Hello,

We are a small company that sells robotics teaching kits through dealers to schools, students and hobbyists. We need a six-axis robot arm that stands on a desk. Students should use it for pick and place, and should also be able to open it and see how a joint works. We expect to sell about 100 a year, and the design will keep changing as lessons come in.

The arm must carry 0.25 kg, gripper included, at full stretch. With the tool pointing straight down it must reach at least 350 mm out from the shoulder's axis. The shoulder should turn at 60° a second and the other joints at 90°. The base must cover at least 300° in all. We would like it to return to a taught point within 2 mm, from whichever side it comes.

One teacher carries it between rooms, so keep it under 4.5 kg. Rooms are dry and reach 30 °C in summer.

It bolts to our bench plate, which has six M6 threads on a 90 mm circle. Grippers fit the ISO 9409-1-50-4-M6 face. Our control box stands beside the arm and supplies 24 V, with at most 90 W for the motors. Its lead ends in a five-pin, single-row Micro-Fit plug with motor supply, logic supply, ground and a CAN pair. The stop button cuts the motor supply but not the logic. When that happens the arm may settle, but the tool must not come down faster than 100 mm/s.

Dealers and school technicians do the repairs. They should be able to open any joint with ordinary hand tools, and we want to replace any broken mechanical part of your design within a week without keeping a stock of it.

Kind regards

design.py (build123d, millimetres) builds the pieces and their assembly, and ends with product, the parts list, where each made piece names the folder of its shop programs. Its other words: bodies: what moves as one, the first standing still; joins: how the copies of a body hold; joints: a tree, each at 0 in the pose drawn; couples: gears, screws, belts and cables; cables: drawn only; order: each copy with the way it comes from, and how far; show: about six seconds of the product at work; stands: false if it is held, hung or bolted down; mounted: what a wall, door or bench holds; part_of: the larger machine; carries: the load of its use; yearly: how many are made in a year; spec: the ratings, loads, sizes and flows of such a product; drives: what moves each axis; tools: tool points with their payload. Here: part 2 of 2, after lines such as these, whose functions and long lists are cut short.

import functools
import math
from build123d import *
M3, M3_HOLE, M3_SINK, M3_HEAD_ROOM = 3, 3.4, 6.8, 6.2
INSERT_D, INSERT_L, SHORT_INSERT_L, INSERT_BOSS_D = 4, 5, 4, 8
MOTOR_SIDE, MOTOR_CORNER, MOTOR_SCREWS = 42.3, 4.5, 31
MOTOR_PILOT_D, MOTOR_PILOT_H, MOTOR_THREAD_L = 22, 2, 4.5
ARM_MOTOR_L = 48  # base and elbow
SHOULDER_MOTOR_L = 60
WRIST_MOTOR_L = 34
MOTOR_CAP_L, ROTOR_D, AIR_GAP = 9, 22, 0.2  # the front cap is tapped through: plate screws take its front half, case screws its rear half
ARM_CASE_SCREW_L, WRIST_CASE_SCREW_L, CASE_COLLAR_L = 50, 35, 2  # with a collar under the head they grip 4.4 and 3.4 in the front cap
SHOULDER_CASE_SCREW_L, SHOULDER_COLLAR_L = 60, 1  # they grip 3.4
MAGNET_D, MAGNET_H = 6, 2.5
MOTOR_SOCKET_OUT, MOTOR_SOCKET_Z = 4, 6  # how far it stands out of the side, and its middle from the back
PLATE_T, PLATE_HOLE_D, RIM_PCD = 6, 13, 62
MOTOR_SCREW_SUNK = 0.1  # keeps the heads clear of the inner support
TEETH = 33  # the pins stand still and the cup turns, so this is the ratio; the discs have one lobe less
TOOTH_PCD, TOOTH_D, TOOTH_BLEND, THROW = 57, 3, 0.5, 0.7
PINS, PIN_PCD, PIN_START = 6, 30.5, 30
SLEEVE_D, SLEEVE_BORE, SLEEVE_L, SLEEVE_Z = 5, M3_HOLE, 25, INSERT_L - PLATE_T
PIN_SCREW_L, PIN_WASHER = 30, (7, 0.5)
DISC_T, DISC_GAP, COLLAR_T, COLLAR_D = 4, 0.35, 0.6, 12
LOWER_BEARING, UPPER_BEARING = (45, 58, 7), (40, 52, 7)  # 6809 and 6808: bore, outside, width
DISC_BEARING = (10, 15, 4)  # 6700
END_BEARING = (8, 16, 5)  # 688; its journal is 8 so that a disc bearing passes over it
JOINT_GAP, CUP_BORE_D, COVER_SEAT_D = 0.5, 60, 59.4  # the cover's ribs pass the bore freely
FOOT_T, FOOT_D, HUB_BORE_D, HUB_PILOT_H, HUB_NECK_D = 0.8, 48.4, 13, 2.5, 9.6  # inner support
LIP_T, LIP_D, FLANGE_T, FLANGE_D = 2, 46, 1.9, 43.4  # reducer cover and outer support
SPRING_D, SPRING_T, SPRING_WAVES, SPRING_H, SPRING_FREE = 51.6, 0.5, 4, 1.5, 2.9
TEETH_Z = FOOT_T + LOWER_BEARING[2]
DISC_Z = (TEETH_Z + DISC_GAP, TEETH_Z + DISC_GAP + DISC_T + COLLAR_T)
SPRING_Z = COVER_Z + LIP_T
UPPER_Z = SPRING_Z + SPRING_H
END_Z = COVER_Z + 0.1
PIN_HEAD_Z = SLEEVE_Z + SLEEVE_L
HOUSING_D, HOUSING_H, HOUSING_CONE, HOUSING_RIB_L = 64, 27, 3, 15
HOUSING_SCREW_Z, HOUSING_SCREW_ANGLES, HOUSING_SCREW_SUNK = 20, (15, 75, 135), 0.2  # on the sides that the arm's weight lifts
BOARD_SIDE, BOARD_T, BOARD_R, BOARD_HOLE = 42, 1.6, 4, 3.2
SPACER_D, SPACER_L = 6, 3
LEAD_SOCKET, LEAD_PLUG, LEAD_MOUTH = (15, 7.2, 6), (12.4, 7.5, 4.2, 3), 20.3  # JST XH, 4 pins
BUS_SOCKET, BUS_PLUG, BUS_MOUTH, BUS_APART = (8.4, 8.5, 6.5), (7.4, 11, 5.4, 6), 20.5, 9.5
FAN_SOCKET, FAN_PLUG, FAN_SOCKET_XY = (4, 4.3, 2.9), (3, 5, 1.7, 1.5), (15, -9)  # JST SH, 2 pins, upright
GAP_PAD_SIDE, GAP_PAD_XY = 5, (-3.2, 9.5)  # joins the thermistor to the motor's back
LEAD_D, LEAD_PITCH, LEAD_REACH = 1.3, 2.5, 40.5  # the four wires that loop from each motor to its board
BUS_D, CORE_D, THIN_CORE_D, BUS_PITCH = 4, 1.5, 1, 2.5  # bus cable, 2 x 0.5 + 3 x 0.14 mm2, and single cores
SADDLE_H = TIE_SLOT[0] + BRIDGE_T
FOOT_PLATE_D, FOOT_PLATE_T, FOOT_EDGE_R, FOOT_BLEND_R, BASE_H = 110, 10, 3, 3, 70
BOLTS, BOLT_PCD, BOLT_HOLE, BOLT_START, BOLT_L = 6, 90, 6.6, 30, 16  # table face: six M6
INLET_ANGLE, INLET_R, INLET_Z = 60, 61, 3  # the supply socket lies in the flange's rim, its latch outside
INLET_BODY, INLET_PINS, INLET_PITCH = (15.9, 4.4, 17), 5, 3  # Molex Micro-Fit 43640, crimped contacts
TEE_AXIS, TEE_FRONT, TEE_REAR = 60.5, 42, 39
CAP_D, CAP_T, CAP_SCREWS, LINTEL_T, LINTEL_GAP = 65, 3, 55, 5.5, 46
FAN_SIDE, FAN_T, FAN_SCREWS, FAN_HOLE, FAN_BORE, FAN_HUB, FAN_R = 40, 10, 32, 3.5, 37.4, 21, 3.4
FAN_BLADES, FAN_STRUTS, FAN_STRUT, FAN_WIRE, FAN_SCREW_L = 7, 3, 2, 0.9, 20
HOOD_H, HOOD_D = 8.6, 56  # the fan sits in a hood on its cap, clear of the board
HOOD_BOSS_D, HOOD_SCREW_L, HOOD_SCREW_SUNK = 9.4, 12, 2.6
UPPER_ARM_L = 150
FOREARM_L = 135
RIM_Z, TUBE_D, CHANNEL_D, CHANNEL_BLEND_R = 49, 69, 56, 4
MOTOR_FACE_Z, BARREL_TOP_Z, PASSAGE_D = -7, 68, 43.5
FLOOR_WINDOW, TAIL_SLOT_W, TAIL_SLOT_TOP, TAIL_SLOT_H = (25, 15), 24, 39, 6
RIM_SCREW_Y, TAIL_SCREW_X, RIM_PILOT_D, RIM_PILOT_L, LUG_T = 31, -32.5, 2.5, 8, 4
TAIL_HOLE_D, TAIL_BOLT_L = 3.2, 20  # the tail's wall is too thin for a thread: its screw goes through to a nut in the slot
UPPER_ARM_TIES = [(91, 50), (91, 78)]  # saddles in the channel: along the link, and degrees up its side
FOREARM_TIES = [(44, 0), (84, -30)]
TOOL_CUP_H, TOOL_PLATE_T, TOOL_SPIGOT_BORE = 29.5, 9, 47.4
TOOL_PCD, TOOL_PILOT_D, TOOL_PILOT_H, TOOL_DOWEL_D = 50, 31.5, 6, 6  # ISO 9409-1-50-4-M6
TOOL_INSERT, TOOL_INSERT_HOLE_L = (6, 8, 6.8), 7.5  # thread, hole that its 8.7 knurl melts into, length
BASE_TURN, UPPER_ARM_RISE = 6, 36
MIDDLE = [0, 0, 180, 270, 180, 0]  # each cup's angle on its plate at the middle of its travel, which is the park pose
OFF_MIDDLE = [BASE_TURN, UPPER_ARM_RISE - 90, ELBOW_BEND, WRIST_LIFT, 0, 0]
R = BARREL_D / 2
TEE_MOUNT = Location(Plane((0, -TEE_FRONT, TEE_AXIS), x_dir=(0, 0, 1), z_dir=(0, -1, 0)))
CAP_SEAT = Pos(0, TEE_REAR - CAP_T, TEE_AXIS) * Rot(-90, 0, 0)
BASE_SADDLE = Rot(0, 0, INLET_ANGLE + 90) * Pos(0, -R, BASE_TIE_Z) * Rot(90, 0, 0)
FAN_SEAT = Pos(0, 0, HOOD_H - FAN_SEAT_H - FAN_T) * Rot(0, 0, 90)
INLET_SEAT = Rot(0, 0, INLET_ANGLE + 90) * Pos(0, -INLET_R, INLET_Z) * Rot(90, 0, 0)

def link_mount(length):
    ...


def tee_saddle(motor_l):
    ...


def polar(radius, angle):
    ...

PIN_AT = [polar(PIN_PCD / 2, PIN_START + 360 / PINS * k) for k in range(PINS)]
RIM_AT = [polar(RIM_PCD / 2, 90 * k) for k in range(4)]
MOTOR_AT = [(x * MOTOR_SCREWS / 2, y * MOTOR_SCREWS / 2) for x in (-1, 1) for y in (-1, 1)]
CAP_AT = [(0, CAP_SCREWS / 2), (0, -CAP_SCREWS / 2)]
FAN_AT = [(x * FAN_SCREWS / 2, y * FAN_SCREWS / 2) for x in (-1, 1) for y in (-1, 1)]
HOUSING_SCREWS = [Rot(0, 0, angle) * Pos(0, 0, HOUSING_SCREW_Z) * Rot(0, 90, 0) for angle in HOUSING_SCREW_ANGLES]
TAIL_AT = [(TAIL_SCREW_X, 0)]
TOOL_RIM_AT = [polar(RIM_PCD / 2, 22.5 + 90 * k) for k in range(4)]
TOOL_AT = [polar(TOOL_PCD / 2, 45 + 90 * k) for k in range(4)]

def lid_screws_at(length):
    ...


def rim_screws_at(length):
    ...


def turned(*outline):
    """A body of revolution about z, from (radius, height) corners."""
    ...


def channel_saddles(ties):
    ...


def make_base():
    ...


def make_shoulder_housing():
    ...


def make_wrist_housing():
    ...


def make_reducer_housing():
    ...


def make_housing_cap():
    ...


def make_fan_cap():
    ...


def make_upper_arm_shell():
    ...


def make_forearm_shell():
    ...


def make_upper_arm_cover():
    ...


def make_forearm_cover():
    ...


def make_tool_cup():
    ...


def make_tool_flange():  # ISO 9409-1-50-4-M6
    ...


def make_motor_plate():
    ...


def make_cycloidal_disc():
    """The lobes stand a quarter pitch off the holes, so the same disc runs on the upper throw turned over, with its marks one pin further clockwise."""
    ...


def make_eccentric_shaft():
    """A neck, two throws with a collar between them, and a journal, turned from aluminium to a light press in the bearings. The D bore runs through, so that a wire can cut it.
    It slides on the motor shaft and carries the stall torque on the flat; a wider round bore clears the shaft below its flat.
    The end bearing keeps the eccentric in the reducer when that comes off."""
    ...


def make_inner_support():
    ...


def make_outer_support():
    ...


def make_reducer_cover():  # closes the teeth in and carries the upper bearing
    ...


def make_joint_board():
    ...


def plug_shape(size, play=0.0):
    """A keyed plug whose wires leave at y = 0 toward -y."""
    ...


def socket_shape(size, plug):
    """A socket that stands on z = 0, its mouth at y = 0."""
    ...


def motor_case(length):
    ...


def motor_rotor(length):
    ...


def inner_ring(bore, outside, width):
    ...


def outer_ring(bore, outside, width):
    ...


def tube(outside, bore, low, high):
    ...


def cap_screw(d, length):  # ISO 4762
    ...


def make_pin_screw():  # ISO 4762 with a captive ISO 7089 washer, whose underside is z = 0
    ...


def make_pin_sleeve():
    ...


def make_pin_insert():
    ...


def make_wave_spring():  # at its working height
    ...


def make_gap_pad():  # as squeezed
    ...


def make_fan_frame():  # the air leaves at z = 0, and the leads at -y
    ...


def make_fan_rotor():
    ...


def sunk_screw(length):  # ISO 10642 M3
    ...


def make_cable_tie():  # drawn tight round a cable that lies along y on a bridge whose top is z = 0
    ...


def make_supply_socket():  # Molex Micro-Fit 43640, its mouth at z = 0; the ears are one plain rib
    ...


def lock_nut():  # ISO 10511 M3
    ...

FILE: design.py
# ================================================================ where everything stands
# DRIVE: each motor's flange. LINK: the mouth of the cup that it turns. TURN: that cup's angle on its plate.
BASE = Pos(0, 0, BOLT_L - FOOT_PLATE_T) * Rot(0, 0, -BASE_TURN)  # the bolts reach this far into the bench
MOUNT = [Pos(0, 0, BASE_H), TEE_MOUNT, link_mount(UPPER_ARM_L), link_mount(FOREARM_L), TEE_MOUNT, TEE_MOUNT]
TURN = [middle + off for middle, off in zip(MIDDLE, OFF_MIDDLE)]
MOTOR_L = [ARM_MOTOR_L, SHOULDER_MOTOR_L, ARM_MOTOR_L] + [WRIST_MOTOR_L] * 3
ARM_MOTORS = (0, 2)  # base and elbow
DRIVE, LINK = [], []
for mount, turn in zip(MOUNT, TURN):
    DRIVE.append((LINK[-1] if LINK else BASE) * mount)
    LINK.append(DRIVE[-1] * Pos(0, 0, PLATE_T + JOINT_GAP) * Rot(0, 0, turn))
FACE = [drive * Pos(0, 0, PLATE_T) for drive in DRIVE]
SPIN = [Rot(0, 0, TEETH * turn % 360) for turn in TURN]
CAMS = [[face * Pos(*polar(THROW, TEETH * turn + 90 * side), z) for side, z in zip((-1, 1), DISC_Z)] for face, turn in zip(FACE, TURN)]
BACK = [drive * Pos(0, 0, -length) * Rot(0, 180, 0) for drive, length in zip(DRIVE, MOTOR_L)]
BOARD = [back * Pos(0, 0, SPACER_L) for back in BACK]
ARM_BOARDS = [BOARD[n] for n in ARM_MOTORS]
LEAD_SOCKET_AT = Pos(0, -LEAD_MOUTH, BOARD_T)
LEAD_PLUGS = [(drive * Pos(0, -MOTOR_SIDE / 2 - MOTOR_SOCKET_OUT - LEAD_PLUG[3], MOTOR_SOCKET_Z - length), board * LEAD_SOCKET_AT * Pos(0, -LEAD_PLUG[3], LEAD_SOCKET[2] / 2))
              for drive, board, length in zip(DRIVE, BOARD, MOTOR_L)]
BUS_SOCKETS = [[board * Pos(-BUS_MOUTH, side * BUS_APART / 2, BOARD_T) * Rot(0, 0, -90) for side in (1, -1)] for board in BOARD]
BUS_PLUGS = [place * Pos(0, -BUS_PLUG[3], BUS_SOCKET[2] / 2) for pair in BUS_SOCKETS for place in pair][:-1]  # the last board has no cable out
TEES, COVERED = (0, 3, 4), (1, 2)  # the joints whose reducer lies under a motor barrel, and those in a link's cup
CAPS = [LINK[n] * CAP_SEAT for n in TEES]
FAN = CAPS[0] * FAN_SEAT
FAN_SOCKET_AT = BOARD[1] * Pos(*FAN_SOCKET_XY, BOARD_T + FAN_SOCKET[1]) * Rot(0, 0, 90) * Rot(-90, 0, 0) * Pos(0, 0, -FAN_SOCKET[2] / 2)
FAN_PLUG_AT = FAN_SOCKET_AT * Pos(0, -FAN_PLUG[3], FAN_SOCKET[2] / 2)
RADIALS = [LINK[n] * place for n in TEES for place in HOUSING_SCREWS]
SHELLS = [(LINK[1], UPPER_ARM_L), (LINK[2], FOREARM_L)]
SADDLES = [BASE * BASE_SADDLE, *(link * place for link, ties in ((LINK[1], UPPER_ARM_TIES), (LINK[2], FOREARM_TIES)) for place in channel_saddles(ties)),
           LINK[0] * tee_saddle(SHOULDER_MOTOR_L), LINK[3] * tee_saddle(WRIST_MOTOR_L)]
TIES = [place * Pos(0, 0, SADDLE_H) for place in SADDLES] + [place * Pos(0, 0, CAP_T + hood) for place, hood in zip(CAPS, (HOOD_H, 0, 0))]
TOOL = LINK[5] * Pos(0, 0, TOOL_CUP_H)
INLET = BASE * INLET_SEAT


def at(frames, spots, z=0.0):
    return [frame * Pos(x, y, z) for frame in frames for x, y in spots]


if __name__ == "__main__":
    plate, disc, eccentric, board = make_motor_plate(), make_cycloidal_disc(), make_eccentric_shaft(), make_joint_board()
    inner_support, outer_support, reducer_cover = make_inner_support(), make_outer_support(), make_reducer_cover()
    wrist_housing, reducer_housing, cap, tie = make_wrist_housing(), make_reducer_housing(), make_housing_cap(), make_cable_tie()
    arm_case, arm_rotor, wrist_case, wrist_rotor = motor_case(ARM_MOTOR_L), motor_rotor(ARM_MOTOR_L), motor_case(WRIST_MOTOR_L), motor_rotor(WRIST_MOTOR_L)
    lower_in, upper_in, disc_in, end_in = (inner_ring(*size) for size in (LOWER_BEARING, UPPER_BEARING, DISC_BEARING, END_BEARING))
    lower_out, upper_out, disc_out, end_out = (outer_ring(*size) for size in (LOWER_BEARING, UPPER_BEARING, DISC_BEARING, END_BEARING))
    insert, short_insert, tool_insert = tube(INSERT_D, M3, -INSERT_L, 0), tube(INSERT_D, M3, -SHORT_INSERT_L, 0), tube(TOOL_INSERT[1], TOOL_INSERT[0], -TOOL_INSERT[2], 0)
    sleeve, pin_screw, pin_insert, spring = make_pin_sleeve(), make_pin_screw(), make_pin_insert(), make_wave_spring()
    spacer, collar, gap_pad = tube(SPACER_D, BOARD_HOLE, 0, SPACER_L), tube(SPACER_D, BOARD_HOLE, 0, CASE_COLLAR_L), make_gap_pad()
    magnet = turned((0, 0), (MAGNET_D / 2, 0), (MAGNET_D / 2, MAGNET_H), (0, MAGNET_H))
    lead_socket, lead_plug, bus_socket, bus_plug = socket_shape(LEAD_SOCKET, LEAD_PLUG), plug_shape(LEAD_PLUG), socket_shape(BUS_SOCKET, BUS_PLUG), plug_shape(BUS_PLUG)
    plate_screw, short_sunk, tool_screw, fan_screw = sunk_screw(10), sunk_screw(6), sunk_screw(12), sunk_screw(FAN_SCREW_L)
    arm_case_screw, wrist_case_screw, lid_screw, rim_screw, bolt = cap_screw(3, ARM_CASE_SCREW_L), cap_screw(3, WRIST_CASE_SCREW_L), cap_screw(3, 8), cap_screw(3, 10), cap_screw(6, BOLT_L)
    shoulder_case_screw, shoulder_collar, hood_screw = cap_screw(3, SHOULDER_CASE_SCREW_L), tube(SPACER_D, BOARD_HOLE, 0, SHOULDER_COLLAR_L), sunk_screw(HOOD_SCREW_L)
    tail_screw, nut = cap_screw(3, TAIL_BOLT_L), lock_nut()
    assembly = Compound(children=[
        BASE * make_base(),  # Base-1
        LINK[0] * make_shoulder_housing(),  # Shoulder housing-1
        LINK[1] * make_upper_arm_shell(),  # Upper arm shell-1
        LINK[1] * make_upper_arm_cover(),  # Upper arm cover-1
        LINK[2] * make_forearm_shell(),  # Forearm shell-1
        LINK[2] * make_forearm_cover(),  # Forearm cover-1
        *[place * wrist_housing for place in LINK[3:5]],  # Wrist housing
        LINK[5] * make_tool_cup(),  # Tool cup-1
        TOOL * make_tool_flange(),  # Tool flange-1
        CAPS[0] * make_fan_cap(),  # Fan cap-1
        *[place * cap for place in CAPS[1:]],  # Housing cap
        *[LINK[n] * reducer_housing for n in TEES],  # Reducer housing
        *[place * plate for place in DRIVE],  # Motor plate
        *[place * inner_support for place in FACE],  # Inner support
        *[place * outer_support for place in FACE],  # Outer support
        *[FACE[n] * reducer_cover for n in COVERED],  # Reducer cover
        *[face * spin * eccentric for face, spin in zip(FACE, SPIN)],  # Eccentric shaft
        *[place * disc for low, high in CAMS for place in (low, high * Pos(0, 0, DISC_T) * Rot(180, 0, 0))],  # Cycloidal disc
        *[place * board for place in BOARD],  # Joint board
        *[DRIVE[n] * arm_case for n in ARM_MOTORS],  # Arm motor stator
        *[DRIVE[n] * SPIN[n] * arm_rotor for n in ARM_MOTORS],  # Arm motor rotor
        DRIVE[1] * motor_case(SHOULDER_MOTOR_L),  # Shoulder motor stator-1
        DRIVE[1] * SPIN[1] * motor_rotor(SHOULDER_MOTOR_L),  # Shoulder motor rotor-1

        *[place * wrist_case for place in DRIVE[3:]],  # Wrist motor stator
        *[drive * spin * wrist_rotor for drive, spin in zip(DRIVE[3:], SPIN[3:])],  # Wrist motor rotor
        *[place * Pos(0, 0, -MAGNET_H) * magnet for place in BACK],  # Encoder magnet
        *[place * Pos(0, 0, FOOT_T) * lower_in for place in FACE],  # Lower bearing inner ring
        *[place * Pos(0, 0, FOOT_T) * lower_out for place in FACE],  # Lower bearing outer ring
        *[place * Pos(0, 0, UPPER_Z) * upper_in for place in FACE],  # Upper bearing inner ring
        *[place * Pos(0, 0, UPPER_Z) * upper_out for place in FACE],  # Upper bearing outer ring
        *[place * Pos(0, 0, END_Z) * end_in for place in FACE],  # End bearing inner ring
        *[place * Pos(0, 0, END_Z) * end_out for place in FACE],  # End bearing outer ring
        *[place * disc_in for pair in CAMS for place in pair],  # Disc bearing inner ring
        *[place * disc_out for pair in CAMS for place in pair],  # Disc bearing outer ring
        *[place * Pos(0, 0, SPRING_Z) * spring for place in FACE],  # Wave spring
        *[place * sleeve for place in at(FACE, PIN_AT, SLEEVE_Z)],  # Pin sleeve
        *[place * pin_screw for place in at(FACE, PIN_AT, PIN_HEAD_Z)],  # Pin screw
        *[place * Rot(180, 0, 0) * pin_insert for place in at(DRIVE, PIN_AT)],  # Pin insert
        *[place * insert for place in at(DRIVE, RIM_AT) + at([TOOL], TOOL_RIM_AT)],  # Rim insert
        *[place * plate_screw for place in at(FACE, RIM_AT)],  # Plate screw
        *[place * plate_screw for place in at(FACE, MOTOR_AT, -MOTOR_SCREW_SUNK)],  # Motor screw
        *[place * spacer for place in at(BACK, MOTOR_AT)],  # Board spacer
        *[place * gap_pad for place in at(BACK, [GAP_PAD_XY])],  # Gap pad
        *[place * collar for place in at(ARM_BOARDS + BOARD[3:], MOTOR_AT, BOARD_T)],  # Screw collar
        *[place * arm_case_screw for place in at(ARM_BOARDS, MOTOR_AT, BOARD_T + CASE_COLLAR_L)],  # Arm board screw
        *[place * shoulder_collar for place in at([BOARD[1]], MOTOR_AT, BOARD_T)],  # Shoulder screw collar
        *[place * shoulder_case_screw for place in at([BOARD[1]], MOTOR_AT, BOARD_T + SHOULDER_COLLAR_L)],  # Shoulder board screw
        *[place * wrist_case_screw for place in at(BOARD[3:], MOTOR_AT, BOARD_T + CASE_COLLAR_L)],  # Wrist board screw
        *[place * LEAD_SOCKET_AT * lead_socket for place in BOARD],  # Motor socket
        *[place * bus_socket for pair in BUS_SOCKETS for place in pair],  # Bus socket
        *[place * lead_plug for pair in LEAD_PLUGS for place in pair],  # Motor plug
        *[place * bus_plug for place in BUS_PLUGS],  # Bus plug
        *[place * short_insert for place in at(CAPS, CAP_AT)],  # Cap insert
        *[place * short_sunk for place in at(CAPS[1:], CAP_AT, CAP_T)],  # Cap screw
        *[place * hood_screw for place in at(CAPS[:1], CAP_AT, CAP_T + HOOD_H - HOOD_SCREW_SUNK)],  # Fan cap screw
        *[place * Pos(0, 0, HOUSING_D / 2 - 0.1) * short_insert for place in RADIALS],  # Housing insert
        *[place * Pos(0, 0, R - HOUSING_SCREW_SUNK) * short_sunk for place in RADIALS],  # Housing screw
        FAN * make_fan_frame(),  # Fan frame-1
        FAN * make_fan_rotor(),  # Fan rotor-1
        *[place * fan_screw for place in at(CAPS[:1], FAN_AT, CAP_T + HOOD_H)],  # Fan screw
        *[place * Rot(180, 0, 0) * nut for place in at([FAN], FAN_AT)],  # Fan nut
        FAN_SOCKET_AT * socket_shape(FAN_SOCKET, FAN_PLUG),  # Fan socket-1
        FAN_PLUG_AT * plug_shape(FAN_PLUG),  # Fan plug-1
        *[place * insert for link, length in SHELLS for place in at([link], lid_screws_at(length), BARREL_TOP_Z)],  # Lid insert
        *[place * lid_screw for link, length in SHELLS for place in at([link], lid_screws_at(length), BARREL_TOP_Z + LUG_T)],  # Lid screw
        *[place * rim_screw for link, length in SHELLS for place in at([link], rim_screws_at(length), RIM_Z + LUG_T)],  # Cover screw
        *[place * tail_screw for place in at(LINK[1:3], TAIL_AT, RIM_Z + LUG_T)],  # Tail screw
        *[place * Rot(180, 0, 0) * nut for place in at(LINK[1:3], TAIL_AT, TAIL_SLOT_TOP)],  # Tail nut
        *[place * tool_screw for place in at([TOOL], TOOL_RIM_AT, TOOL_PLATE_T)],  # Flange screw
        *[place * tool_insert for place in at([TOOL], TOOL_AT, TOOL_PLATE_T)],  # Tool insert
        *[place * bolt for place in at([BASE], [polar(BOLT_PCD / 2, BOLT_START + 360 / BOLTS * k) for k in range(BOLTS)], FOOT_PLATE_T)],  # Table bolt
        *[place * tie for place in TIES],  # Cable tie
        INLET * make_supply_socket(),  # Supply socket-1
    ])


# ================================================================ the product
WHITE, GREY, BLACK_STEEL = "white plastic", "#4a4b4d plastic", "blackened steel"
FAN_SOLD = "axial fan 40 x 40 x 10, 24 V, 11 m3/h"


def printed(folder, finish, material="PLA"):
    return {"folder": folder, "material": material, "finish": finish}


def motor(name, length, torque, amps, grams):
    sold = f"NEMA 17 stepper motor, 42 x {length}, D shaft 5, {torque} N m, {amps} A, XH socket"
    threads = [{"male": False, "d": M3, "pitch": 0.5, "from": [x, y, -a], "to": [x, y, -b]} for x, y in MOTOR_AT for a, b in ((0, MOTOR_THREAD_L), (MOTOR_THREAD_L, MOTOR_CAP_L))]
    return {f"{name} stator": {"bought": sold, "material": "laminated steel", "finish": "black paint", "grams": grams - 55, "threads": threads},
            f"{name} rotor": {"bought": sold, "material": "steel", "finish": BLACK_STEEL, "grams": 55}}


def bearing(name, sold, grams):
    return {f"{name} {ring} ring": {"bought": sold, "material": "bearing steel", "finish": "ground steel", "grams": round(grams * share, 1)} for ring, share in (("inner", 0.4), ("outer", 0.6))}


def screw(sold):  # in brass and steel threads, with a thread locker that plastics bear
    return {"bought": sold, "finish": BLACK_STEEL}


def brass_insert(sold, d, pitch, length, grams):
    return {"bought": sold, "material": "brass", "finish": "brass", "grams": grams, "threads": [{"male": False, "d": d, "pitch": pitch, "from": [0, 0, 0], "to": [0, 0, -length]}]}


def connector(sold, grams):
    return {"bought": sold, "material": "PA6", "finish": "#3c3d40 plastic", "grams": grams}


PIECES = {
    "Base": printed("base", WHITE), "Shoulder housing": printed("shoulder_housing", WHITE), "Wrist housing": printed("wrist_housing", WHITE), "Housing cap": printed("housing_cap", WHITE),
    "Fan cap": printed("fan_cap", WHITE), "Reducer housing": printed("reducer_housing", WHITE),
    "Upper arm shell": printed("upper_arm_shell", WHITE), "Upper arm cover": printed("upper_arm_cover", WHITE),
    "Forearm shell": printed("forearm_shell", WHITE), "Forearm cover": printed("forearm_cover", WHITE),
    "Tool cup": printed("tool_cup", WHITE), "Tool flange": printed("tool_flange", GREY), "Motor plate": printed("motor_plate", GREY),
    "Inner support": printed("inner_support", GREY), "Outer support": printed("outer_support", GREY), "Reducer cover": printed("reducer_cover", WHITE),
    "Eccentric shaft": {"folder": "eccentric_shaft", "material": "aluminium", "finish": "aluminium"},  # the one machined part: turned, with a wire-cut D bore
    "Cycloidal disc": printed("cycloidal_disc", "black plastic", "PETG"),
    "Joint board": {"folder": "joint_board", "material": "FR4", "finish": "#3c3d40 plastic"},
    **motor("Arm motor", ARM_MOTOR_L, 0.55, 2, 370), **motor("Shoulder motor", SHOULDER_MOTOR_L, 0.65, 2.1, 500), **motor("Wrist motor", WRIST_MOTOR_L, 0.26, 1.3, 220),
    **bearing("Lower bearing", "thin section ball bearing 6809-ZZ, 45 x 58 x 7", 39), **bearing("Upper bearing", "thin section ball bearing 6808-ZZ, 40 x 52 x 7", 32),
    **bearing("Disc bearing", "thin section ball bearing 6700-ZZ, 10 x 15 x 4", 1.9), **bearing("End bearing", "BEARING 688", 3.6),
    "Wave spring": {"bought": f"wave spring washer for bearing 6808, {SPRING_D} x {LIP_D} x {SPRING_T}, free height {SPRING_FREE}, 100 N at {SPRING_H}", "material": "spring steel", "finish": "bright steel",
                    "grams": 1.7, "flexible": True},
    "Encoder magnet": {"bought": "encoder magnet 6 x 2.5, NdFeB N35H, diametrically magnetised", "material": "neodymium", "finish": "chrome", "grams": 0.53},
    "Pin sleeve": {"bought": f"brass spacer sleeve 5 x {SLEEVE_BORE} x {SLEEVE_L}", "material": "brass", "finish": "brass", "grams": 2.2},
    "Board spacer": {"bought": "aluminium round spacer M3 x 3, plain, outside 6", "material": "aluminium", "finish": "aluminium", "grams": 0.17},
    "Screw collar": {"bought": "aluminium round spacer M3 x 2, plain, outside 6", "material": "aluminium", "finish": "aluminium", "grams": 0.11},
    "Shoulder screw collar": {"bought": "aluminium round spacer M3 x 1, plain, outside 6", "material": "aluminium", "finish": "aluminium", "grams": 0.06},
    "Gap pad": {"bought": "thermal gap pad 5 x 5 x 3.5, self-adhesive, 3 W/mK", "material": "silicone", "finish": "grey rubber", "grams": 0.25},
    "Pin insert": brass_insert("flanged heat-set insert M3 x 5, for a 4 hole", M3, 0.5, INSERT_L, 0.3),
    "Tool insert": brass_insert("heat-set insert M6 x 6.8, knurl 8.7, for an 8 hole", TOOL_INSERT[0], 1, TOOL_INSERT[2], 1.6),
    "Rim insert": {"bought": "INSERT M3x5"}, "Lid insert": {"bought": "INSERT M3x5"}, "Cap insert": {"bought": "INSERT M3x4"}, "Housing insert": {"bought": "INSERT M3x4"},
    "Pin screw": {**screw(f"socket cap screw with captive washer (SEMS), M3 x {PIN_SCREW_L}"), "material": "steel", "grams": 2.1,
                  "threads": [{"male": True, "d": M3, "pitch": 0.5, "from": [0, 0, 0], "to": [0, 0, PIN_WASHER[1] - PIN_SCREW_L]}]},
    "Arm board screw": screw(f"ISO4762 M3x{ARM_CASE_SCREW_L}"), "Wrist board screw": screw(f"ISO4762 M3x{WRIST_CASE_SCREW_L}"), "Lid screw": screw("ISO4762 M3x8"),
    "Shoulder board screw": screw(f"ISO4762 M3x{SHOULDER_CASE_SCREW_L}"), "Fan cap screw": screw(f"ISO10642 M3x{HOOD_SCREW_L}"),
    "Housing screw": screw("ISO10642 M3x6"), "Fan screw": screw(f"ISO10642 M3x{FAN_SCREW_L}"), "Fan nut": screw("ISO10511 M3"),
    "Fan frame": {"bought": FAN_SOLD, "material": "pbt, glass-filled", "finish": "black plastic", "grams": 9.9},
    "Fan rotor": {"bought": FAN_SOLD, "material": "pbt, glass-filled", "finish": "dark grey plastic", "grams": 6.8},
    "Plate screw": screw("ISO10642 M3x10"), "Motor screw": screw("ISO10642 M3x10"), "Cap screw": screw("ISO10642 M3x6"), "Flange screw": screw("ISO10642 M3x12"),
    "Cover screw": {**screw("thread-forming socket head screw for plastics, 3 x 10"), "material": "steel", "grams": 1, "threads": [{"male": True, "d": M3, "pitch": -1.34, "from": [0, 0, 0], "to": [0, 0, -10]}]},
    "Tail screw": screw(f"ISO4762 M3x{TAIL_BOLT_L}"), "Tail nut": screw("ISO10511 M3"),
    "Table bolt": {**screw("ISO4762 M6x16"), "hosted": True},
    "Motor socket": connector("JST XH side-entry socket S4B-XH-SM4, 4 pins, 3 A", 0.8), "Motor plug": connector("JST XH plug XHP-4, keyed, 4 pins, 3 A", 0.5),
    "Bus socket": connector("Molex Nano-Fit side-entry socket 105314, 6 pins, 6 A", 0.9), "Bus plug": connector("Molex Nano-Fit plug 105308, keyed and latched, 6 pins, 6 A", 0.8),
    "Fan socket": connector("JST SH upright socket BM02B-SRSS, 2 pins, 1 A", 0.1), "Fan plug": connector("JST SH plug SHR-02V, keyed, 2 pins, 1 A", 0.05),
    "Cable tie": {"bought": "cable tie 2.5 x 100, nylon, 80 N", "material": "pa66", "finish": "black plastic", "grams": 0.3, "flexible": True},
    "Supply socket": connector("Molex Micro-Fit panel connector 43640, keyed and latched, 5 crimped pins, 5 A", 1.6),
}

AXES = ["base", "shoulder", "elbow", "wrist 1", "wrist 2", "tool"]
LINKS = ["stand", "shoulder", "upper arm", "forearm", "first wrist", "second wrist", "flange"]
MOTORS = [("Arm", 0), ("Shoulder", 0), ("Arm", 1), ("Wrist", 0), ("Wrist", 1), ("Wrist", 2)]
PLUG_DRAW = [5.3, 5.7, 5.3, 5.3, 5.3, 5.3]  # a bus plug is drawn so far, in the shoulder past the board's edge,
PLUG_SHIFT = [0.5, 1.5, 0.5, 0.5, -1.5, -1.5]  # and moves so far toward the motor plate, to leave by its window
HOUSINGS = ["Base-1", "Shoulder housing-1", "Upper arm shell-1", "Forearm shell-1", "Wrist housing-1", "Wrist housing-2", "Tool cup-1"]
# Each way from the middle. The controller also refuses poses in which wrist and upper arm would meet: the elbow past about 145 deg, wrist 1 past about 120.
TRAVEL = [170, 90, 150, 170, 170, 180]
SPEED = [90, 60, 90, 90, 90, 90]
STALL = [11.5, 13.9, 11.5, 5.5, 5.5, 5.5]  # holding torque through the gearing, which each reducer bears
# Rated and peak. The shoulder gives both at its full speed: its peak is the motor's pull-out torque there, and its fan carries off the heat of the rated one.
# The other joints work far below theirs, which hold at low speed.
RATING = [(8, STALL[0]), (9, 10.4), (8, STALL[2])] + [(3, stall) for stall in STALL[3:]]
PAYLOAD = 0.25  # kg


def nth(name, n, count=1):
    """The copies of a piece in the n-th set of so many."""
    return [f"{name}-{n * count + k + 1}" for k in range(count)]


def point(frame, x=0.0, y=0.0, z=0.0):
    return [round(v, 4) for v in (frame * Pos(x, y, z)).position]


def way(frame, x=0.0, y=0.0, z=0.0):
    return [round(v, 6) for v in (frame * Pos(x, y, z)).position - frame.position]


def put(copies, frame, travel, z=1):
    return {"put": copies, "from": way(frame, z=z), "travel": travel}


bodies, joins, joints, couples, drives = {name: [] for name in LINKS}, [["Supply socket-1", "Base-1", "glue"]], [], [], []
order = [{"put": ["Base-1"]}, put(["Supply socket-1"], BASE, 10, -1), put(nth("Rim insert", 0, 4), DRIVE[0], 10), put(nth("Table bolt", 0, BOLTS), BASE, 70)]
for n, axis in enumerate(AXES):
    one = lambda name: f"{name}-{n + 1}"
    (size, which), drive, fixed, link = MOTORS[n], DRIVE[n], HOUSINGS[n], HOUSINGS[n + 1]
    cup = f"Reducer housing-{TEES.index(n) + 1}" if n in TEES else link
    cover = nth("Reducer cover", COVERED.index(n)) if n in COVERED else []
    stator, rotor, board_screws = f"{size} motor stator-{which + 1}", f"{size} motor rotor-{which + 1}", nth(f"{size} board screw", which, 4)
    collars = nth("Shoulder screw collar", 0, 4) if axis == "shoulder" else nth("Screw collar", max(n - 1, 0), 4)
    discs, disc_ins, disc_outs, lead_plugs, bus_sockets = (nth(name, n, 2) for name in ("Cycloidal disc", "Disc bearing inner ring", "Disc bearing outer ring", "Motor plug", "Bus socket"))
    sleeves, pin_inserts, rim_inserts, bus_plugs = nth("Pin sleeve", n, PINS), nth("Pin insert", n, PINS), nth("Rim insert", n, 4), nth("Bus plug", n, 2)[:len(BUS_PLUGS) - 2 * n]
    sockets = [one("Motor socket"), *bus_sockets, *(["Fan socket-1"] if axis == "shoulder" else [])]
    rings = lambda name: [one(f"{name} bearing inner ring"), one(f"{name} bearing outer ring")]
    lower, upper, end = rings("Lower"), rings("Upper"), rings("End")

    bodies[LINKS[n]] += [stator, *map(one, ("Motor plate", "Inner support", "Outer support", "Joint board", "Gap pad")), lower[0], upper[0], end[1], *sleeves, *pin_inserts, *rim_inserts, *sockets,
                         *lead_plugs, *bus_plugs, *board_screws, *collars, *nth("Pin screw", n, PINS), *(c for name in ("Plate screw", "Motor screw", "Board spacer") for c in nth(name, n, 4))]
    bodies[LINKS[n + 1]] += [link, lower[1], upper[1], one("Wave spring"), *cover]
    bodies[f"{axis} rotor"] = [rotor, one("Encoder magnet"), one("Eccentric shaft"), end[0], *disc_ins]
    joins += [[a, b, "press"] for a, b in [(lower[0], one("Inner support")), (lower[1], cup), (upper[0], one("Outer support")), (end[1], one("Outer support")), (end[0], one("Eccentric shaft")),
                                           *((c, cup) for c in cover), *((c, one("Eccentric shaft")) for c in disc_ins), *zip(disc_outs, discs),
                                           *((c, one(f"{side} support")) for c in sleeves for side in ("Inner", "Outer")), *((c, one("Motor plate")) for c in pin_inserts), *((c, fixed) for c in rim_inserts),
                                           (lead_plugs[0], stator), (lead_plugs[1], one("Motor socket")), *zip(bus_plugs, bus_sockets)]]
    joins += [[one("Encoder magnet"), rotor, "glue"], [one("Eccentric shaft"), rotor, "press"], [one("Gap pad"), stator, "glue"], *([c, one("Joint board"), "solder"] for c in sockets)]

    along = way(drive, z=1)
    joints += [{"name": axis, "type": "hinge", "on": LINKS[n], "moves": LINKS[n + 1], "at": point(FACE[n], z=TEETH_Z), "axis": along, "range": [-TRAVEL[n] - OFF_MIDDLE[n], TRAVEL[n] - OFF_MIDDLE[n]]},
               {"name": f"{axis} rotor", "type": "hinge", "on": LINKS[n], "moves": f"{axis} rotor", "at": point(drive), "axis": along}]
    couples.append({"follows": f"{axis} rotor", "drive": axis, "ratio": TEETH, "between": [discs[0], cup]})
    for level, cam, disc_copy, ring in zip(("lower", "upper"), CAMS[n], discs, disc_outs):  # the pins keep each disc from turning, so it turns back on its throw
        name = f"{axis} {level} disc"
        bodies[name] = [disc_copy, ring]
        joints.append({"name": name, "type": "hinge", "on": f"{axis} rotor", "moves": name, "at": point(cam), "axis": along})
        couples.append({"follows": name, "drive": f"{axis} rotor", "ratio": -1, "between": [disc_copy, sleeves[0]]})
    drives.append({"joint": axis, "by": [stator, rotor], "rated": RATING[n][0], "peak": RATING[n][1], "speed": SPEED[n], "brake": False})

    order += [
        {"group": f"{axis} plate", "steps": [{"put": [one("Motor plate")]}, put(pin_inserts, drive, 10, -1)]},
        {"group": f"{axis} board", "steps": [{"put": [one("Joint board")]}, put(sockets, drive, 10, -1)]},
        {"group": f"{axis} drive", "steps": [{"put": [stator, rotor]}, put([one("Encoder magnet"), one("Gap pad"), *nth("Board spacer", n, 4)], drive, 10, -1), put([f"@{axis} board"], drive, 10, -1),
                                             put(collars, drive, 10, -1), put(board_screws, drive, 65, -1), put([f"@{axis} plate"], drive, 30), put(nth("Motor screw", n, 4), drive, 15)]},
        put([f"@{axis} drive"], drive, 77), put(nth("Plate screw", n, 4), drive, 15),
        {"put": lead_plugs, "path": [way(drive, y=-8), way(drive, z=5), way(drive, y=-25)]},
        {"put": bus_plugs, "path": [way(drive, x=PLUG_DRAW[n]), way(drive, z=PLUG_SHIFT[n]), way(drive, x=15)]},
        # The reducer is built on the bench, in its cup: the discs are meshed in view, with their marks one pin apart, and the sleeves find their holes before any press begins.
        *[{"group": f"{axis} disc {k + 1}", "steps": [{"put": [discs[k]]}, put([disc_ins[k], disc_outs[k]], drive, 8)]} for k in (0, 1)],
        {"group": f"{axis} eccentric", "steps": [{"put": [one("Eccentric shaft")]}, put([f"@{axis} disc 1"], drive, 18, -1), put([f"@{axis} disc 2"], drive, 12)]},
        {"group": f"{axis} hub", "steps": [{"put": [one("Inner support")]}, put(lower, drive, 12), put(sleeves, drive, 12)]},
        {"group": f"{axis} head", "steps": [{"put": [one("Outer support")]}, put(end, drive, 16, -1), put(upper, drive, 22, -1)]},
        {"group": f"{axis} reducer", "steps": [{"put": [cup]}, *[put([c], drive, 40) for c in cover], put([f"@{axis} eccentric"], drive, 25, -1), put([f"@{axis} hub"], drive, 28, -1),
                                               put([one("Wave spring")], drive, 40), put([f"@{axis} head"], drive, 45)]},
        put([f"@{axis} reducer"], drive, 25), put(nth("Pin screw", n, PINS), drive, 60),
    ]
    if n in TEES:
        k = TEES.index(n)
        inserts, screws, places = nth("Housing insert", k, 3), nth("Housing screw", k, 3), RADIALS[3 * k:3 * k + 3]
        bodies[LINKS[n + 1]] += [cup, *inserts, *screws]
        joins += [[c, cup, "press"] for c in (link, *inserts)]
        order += [*(put([c], place, 10) for c, place in zip(inserts, places)), put([link], drive, 32), *(put([c], place, 15) for c, place in zip(screws, places))]
    order.append(put(nth("Rim insert", n + 1, 4), [*DRIVE, TOOL][n + 1], 10))

fan_parts = ["Fan frame-1", *nth("Fan screw", 0, 4), *nth("Fan nut", 0, 4), "Fan plug-1"]
bodies["shoulder"] += fan_parts
bodies["fan"] = ["Fan rotor-1"]
joins.append(["Fan plug-1", "Fan socket-1", "press"])
joints.append({"name": "fan", "type": "hinge", "on": "shoulder", "moves": "fan", "at": point(FAN), "axis": way(FAN, z=1)})
order += [put(["Fan plug-1"], CAPS[0], 30),
          {"group": "fan", "steps": [{"put": ["Fan frame-1", "Fan rotor-1"]}, put(["Fan cap-1"], FAN, 10), put(nth("Fan screw", 0, 4), FAN, 25), put(nth("Fan nut", 0, 4), FAN, 10, -1)]}]
CAP_COPIES = ["Fan cap-1", *nth("Housing cap", 0, 2)]
for k, (n, seat, name) in enumerate(zip(TEES, CAPS, CAP_COPIES)):
    screws = nth("Cap screw", k - 1, 2) if k else nth("Fan cap screw", 0, 2)
    bodies[LINKS[n + 1]] += [name, *nth("Cap insert", k, 2), *screws]
    joins += [[c, HOUSINGS[n + 1], "press"] for c in nth("Cap insert", k, 2)]
    order += [put(nth("Cap insert", k, 2), seat, 10), put([name if k else "@fan"], seat, 25), put(screws, seat, 15)]
for k, n in enumerate((0, 2, 2, 3, 3, 1, 4, 1, 4, 5)):
    tie_copy = f"Cable tie-{k + 1}"
    bodies[LINKS[n]].append(tie_copy)
    joins.append([tie_copy, HOUSINGS[n] if k < len(SADDLES) else CAP_COPIES[k - len(SADDLES)], "tie"])
    order.append({"put": [tie_copy], "in_place": "threaded"})
for k, name in enumerate(("Upper arm cover-1", "Forearm cover-1")):
    screws, nut = nth("Lid screw", k, 3) + nth("Cover screw", k, 2) + nth("Tail screw", k), nth("Tail nut", k)
    bodies[LINKS[k + 2]] += [name, *nth("Lid insert", k, 3), *screws, *nut]
    joins += [[c, HOUSINGS[k + 2], "press"] for c in nth("Lid insert", k, 3)]
    order += [put(nth("Lid insert", k, 3), LINK[k + 1], 10), put([name], LINK[k + 1], 25), {"put": nut, "from": way(LINK[k + 1], x=-1), "travel": 10}, put(screws, LINK[k + 1], 40)]
bodies["flange"] += ["Tool flange-1", *nth("Rim insert", 6, 4), *nth("Flange screw", 0, 4), *nth("Tool insert", 0, 4)]
joins += [[c, "Tool cup-1", "press"] for c in nth("Rim insert", 6, 4)] + [[c, "Tool flange-1", "press"] for c in nth("Tool insert", 0, 4)]
order += [{"group": "flange", "steps": [{"put": ["Tool flange-1"]}, put(nth("Tool insert", 0, 4), TOOL, 12)]}, put(["@flange"], TOOL, 10), put(nth("Flange screw", 0, 4), TOOL, 15)]


def route(n, *stations):
    """Stations (x, y, z, heading) of a cable, in the frame of link n."""
    frame = [BASE, *LINK][n]
    return [[LINKS[n], point(frame, x, y, z), way(frame, *Vector(heading).normalized())] for x, y, z, heading in stations]


def backward(stations):
    return [[body, spot, [-v for v in heading]] for body, spot, heading in reversed(stations)]


def past_tie(n, k, sense, reach=4):
    """Two stations on the bridge of tie k."""
    return [[LINKS[n], point(TIES[k], 0, sense * y, BUS_D / 2), way(TIES[k], y=sense)] for y in (-reach, reach)]


def s_bend(first, second):
    """Two parallel runs, joined by two equal arcs."""
    body, start, heading, end = first[-1][0], Vector(first[-1][1]), Vector(first[-1][2]), Vector(second[0][1])
    chord = (end - start).normalized()
    return first + [[body, list((start + end) / 2), list(2 * chord.dot(heading) * chord - heading)]] + second


def from_plug(n, k, lean=0.0):
    """Where a bus cable leaves plug k of joint n."""
    return [[LINKS[n], point(BUS_PLUGS[2 * n + k]), way(BUS_PLUGS[2 * n + k], 0, -1, lean)]]


def out_of_top(n, k):
    """From a plug in the barrel of link n, up through the top window, leaning away from its nearer edge."""
    plug, lean = (LINK[n - 1].inverse() * BUS_PLUGS[2 * n + k]).position, -math.copysign(1, PLUG_SHIFT[n])
    return from_plug(n, k, 0.1 * lean) + route(n, (plug.X, plug.Y + lean, TEE_AXIS + R + 1, (0, 0.1 * lean, 1)))


def over_cap(n, k):
    """On from there, over the barrel's end and down the cap to its tie."""
    out, tie, top = out_of_top(n, 0), past_tie(n, k, 1), TEE_AXIS + R + 1
    rise, down = ((LINK[n - 1].inverse() * Pos(*spot)).position.Y for _, spot, _ in (out[-1], tie[0]))
    return out + route(n, (-BUS_APART / 4, (rise + down) / 2, top + (down - rise) / 2, (0.15, 1, 0)), (0, down, top, DOWN)) + tie


def over_side(n, k):
    """Or over the barrel's side, and forward through its tie."""
    y = (LINK[n - 1].inverse() * TIES[k]).position.Y
    return out_of_top(n, 1) + route(n, (17, y + 24, 112, (0.9, 0.45, 0.1)), (35, y + 25, 97, (0.35, -0.35, -0.85))) + past_tie(n, k, -1)


def motor_lead(n, x):
    start, end = LEAD_PLUGS[n]
    drop = (start.inverse() * end).position.Z
    bend = (DRIVE[n].inverse() * start).position.Y + LEAD_REACH - LEAD_D / 2
    spots = [((x, 0, 0), (0, -1, 0)), ((x, -bend - drop / 2, 0), (0, -1, 0)), ((x, -bend, drop / 2), DOWN), ((x, -bend - drop / 2, drop), (0, 1, 0))]
    return [[LINKS[n], point(start, *spot), way(start, *heading)] for spot, heading in spots] + [[LINKS[n], point(end, -x), way(end, y=1)]]


def fan_lead(x):
    """From the fan's frame, in a loop beside it, to its plug on the shoulder's board."""
    start, end = (LINK[0].inverse() * FAN * Pos(0, -FAN_SIDE / 2, FAN_WIRE / 2)).position, (LINK[0].inverse() * FAN_PLUG_AT).position
    bend = 3 * FAN_WIRE
    return route(1, (start.X, start.Y, start.Z + x, (1, 0, 0)), (start.X + 4 + x, start.Y - 1, start.Z - 4, (0, -0.15, -1)), (start.X, end.Y + bend, start.Z - 8 - x, (-1, 0, 0)),
                 (end.X + 4, end.Y + bend, start.Z - 8 - x, (-1, 0, 0)), (end.X + x, end.Y + bend, end.Z + bend, DOWN), (end.X + x, end.Y, end.Z, (0, -1, 0)))

def supply_core(k, column, row):
    """From pin k of the supply socket, through the tunnel, round under the J1 board, and back up into that board's bus plug."""
    across, sweep = (k - (INLET_PINS - 1) / 2) * INLET_PITCH, 12
    plug = (BASE.inverse() * BUS_PLUGS[1] * Pos(0, 0, row * BUS_PITCH / 2)).position
    low, y = INLET_Z + row * BUS_PITCH / 2, plug.Y + column * BUS_PITCH
    bend, (cx, cy) = (plug.Z - low) / 2, polar(sweep, INLET_ANGLE - 90)
    straight = (plug.Y + sweep - cy) / math.sin(math.radians(INLET_ANGLE))
    return [[LINKS[0], point(INLET, -across, 0, -INLET_BODY[2]), way(INLET, z=-1)], [LINKS[0], point(INLET, -across, low - INLET_Z, straight - INLET_R), way(INLET, z=-1)],
            *route(0, (polar(straight, INLET_ANGLE)[0] + cx, y, low, (1, 0, 0)), (plug.X + 1, y, low, (1, 0, 0)), (plug.X + 1 + bend, y, low + bend, UP), (plug.X, y, plug.Z, (-1, 0, 0)))]


UP, DOWN = (0, 0, 1), (0, 0, -1)
BUS = [
    # base to shoulder, with the slack loop of J1
    from_plug(0, 0) + route(0, (39, 10, 25, (0.05, 0.5, 0.85)), (30.5, 27.5, 36.5, (-0.65, 0.62, 0.42))) + past_tie(0, 0, 1)
    + route(0, (*polar(58, INLET_ANGLE), 74, (*polar(1, INLET_ANGLE), 0)), (*polar(100, INLET_ANGLE), 74, (*polar(1, INLET_ANGLE + 10), 0)), (*polar(122, 70), 94, (-0.5, 0.15, 1)))
    + route(1, (16, 100, 38, (-0.5, -1, 0)), (2, 66, 38, (-0.25, -1, 0))) + backward(over_cap(1, 7)),
    # shoulder to elbow, with the slack loop of J2
    over_side(1, 5) + route(1, (54, -21, 73, (1, -0.25, -0.4)), (82, -16, 66, (1, 0.15, 0.3)), (92, -14, 94, (-0.4, 0, 1)), (66, -22, 107, (-0.8, -0.6, -0.2)))
    + route(2, (66, -2, -4, (0, -0.1, 1)), (65.5, -2, 16, (0, 0.1, 1)), (67, 8, 37, (0.4, 0.6, 0.7))) + s_bend(past_tie(2, 2, -1), backward(from_plug(2, 0))),
    # elbow to wrist 1, with the slack loop of J3
    s_bend(from_plug(2, 1), past_tie(2, 1, 1)) + route(2, (70.5, 2, 17, (0, -0.4, -1)), (73, 8, -10, (0, 0.8, -0.8)), (72, 58, -27, (-0.1, 1, -0.3)), (90, 86, -42, (1, 0, -0.4)))
    + route(3, (-58, -9, 35.5, (1, 0.2, 0.05)), (-40, -7, 35, (1, 0, 0)), (-24, -7, 35, (1, 0, 0)), (14, -2, 33, (1, 0, -0.2))) + past_tie(3, 3, -1)
    + route(3, (80, 2, 33, (1, 0, 0.15))) + backward(from_plug(3, 0)),
    # wrist 1 to wrist 2, with the slack loop of J4
    s_bend(from_plug(3, 1), past_tie(3, 4, 1)) + route(3, (62, -1, 14, (-0.1, 0.4, -1)), (62, 18, -7, (0, 1, -0.35)), (63, 64, -13, (0, 1, -0.2)), (66, 87, -32, DOWN), (74, 66, -49, (0.5, -1, -0.1)))
    + route(4, (-16, 44, 37, (1, -0.25, 0.2))) + backward(over_cap(4, 8)),
    # wrist 2 to tool, with the slack loop of J5
    over_side(4, 6) + route(4, (55, -35, 89, (1, -0.2, 0.35)), (94, -32, 94, (1, 0.1, -0.2)), (112, -31, 66, (-0.3, 0, -1)), (84, -42, 52, (-1, -0.5, 0.2)))
    + route(5, (0, 52, 22, (0, -0.8, 1))) + backward(over_cap(5, 9)),
]

# Rails: 24 V, 8 A from the bench supply. Supply, stop button, control board and PC stand outside the arm; the supply socket's pins are CAN high, motor rail, CAN low, ground, logic rail.
#   Motor rail: 24 V through a 5 A fuse and the stop button's relay, which so cuts all six drives; the controller limits them to 3.6 A together.
#   Logic rail: 24 V, 0.15 A through a 0.5 A fuse, ahead of that relay, so that the joints keep counting turns during a stop. Each board steps it down to 3.3 V, 0.1 A.
# Motors: J2 2.1 A a phase (2.97 A at the sine's crest), J1 and J3 2 A (2.83 A), J4 to J6 1.3 A (1.85 A), each from the 3 A driver on its own board by four 0.33 mm2 leads and 3 A plugs.
#   The arm has no brakes. Whenever a driver is off, by stop button or power cut, its board shorts the windings, and the outstretched arm sinks at about 6 deg/s.
# Sensors: the angle sensor under each board reads the magnet on that motor's shaft, and a thermistor, through its gap pad, the motor's warmth.
#   There are no home switches: after power-up the user brings each joint's index grooves in line, to within 5 deg or half a motor turn, and confirms; the angle sensor gives the rest.
# Fan: 24 V, 0.05 A from the motor rail, by two leads from the shoulder's board.
# Bus: five cores from the supply socket to the J1 board, then one cable with a plug at each end from board to board. The J6 board terminates it. Jackets are drawn up to the plugs
CABLES = [*({"d": LEAD_D, "finish": "grey plastic", "through": motor_lead(n, (k - 1.5) * LEAD_PITCH)} for n in range(6) for k in range(4)),
          *({"d": THIN_CORE_D if row > 0 else CORE_D, "finish": f"{colour} plastic", "through": supply_core(k, column, row)}
            for k, (colour, column, row) in enumerate((("yellow", -1, 1), ("red", -1, -1), ("green", 0, 1), ("black", 0, -1), ("orange", 1, 1)))),
          *({"d": FAN_WIRE, "finish": f"{colour} plastic", "through": fan_lead(x)} for colour, x in (("red", -0.6), ("black", 0.6))),
          *({"d": BUS_D, "finish": "grey plastic", "through": stations} for stations in BUS)]

product = {
    "name": "Printed six-axis desktop arm",
    "yearly": 100,
    "pieces": PIECES, "bodies": bodies, "joins": joins, "joints": joints, "couples": couples, "drives": drives, "cables": CABLES, "order": order,
    "tools": [{"on": "Tool flange-1", "at": point(TOOL, z=TOOL_PLATE_T), "payload_kg": PAYLOAD}],
    "stands": False, "mounted": ["Base-1", *nth("Table bolt", 0, BOLTS)], "part_of": "work bench",
    "show": [
        {"move": {"shoulder": -12, "elbow": 12, "wrist 1": 24, "tool": 45}, "seconds": 1},
        {"move": {"shoulder": 35, "elbow": 15, "wrist 1": -20, "tool": 0}, "seconds": 1.2},
        {"move": {"base": -90, "shoulder": 54, "elbow": 20, "wrist 1": -10, "wrist 2": 60, "tool": -90}, "seconds": 1.6},
        {"move": {"base": -120, "shoulder": 5, "elbow": 25, "wrist 1": 20, "wrist 2": 0, "tool": -150}, "seconds": 1.4},
        {"move": {"base": 0, "shoulder": 0, "elbow": 0, "wrist 1": 0, "tool": 0}, "seconds": 2}],
    "carries": [{"on": ["Tool flange-1"], "newtons": round(9.81 * PAYLOAD, 1)}],
    "spec": {"grams": 4000,
             "loads": [{"joint": axis, "newton_metres": stall} for axis, stall in zip(AXES, STALL)],
             "volts": 24, "watts": 90, "mates": [["Base-1", f"PCD {BOLT_PCD}"], ["Motor plate-1", "NEMA 17"], ["Tool flange-1", f"PCD {TOOL_PCD}"]]},
}
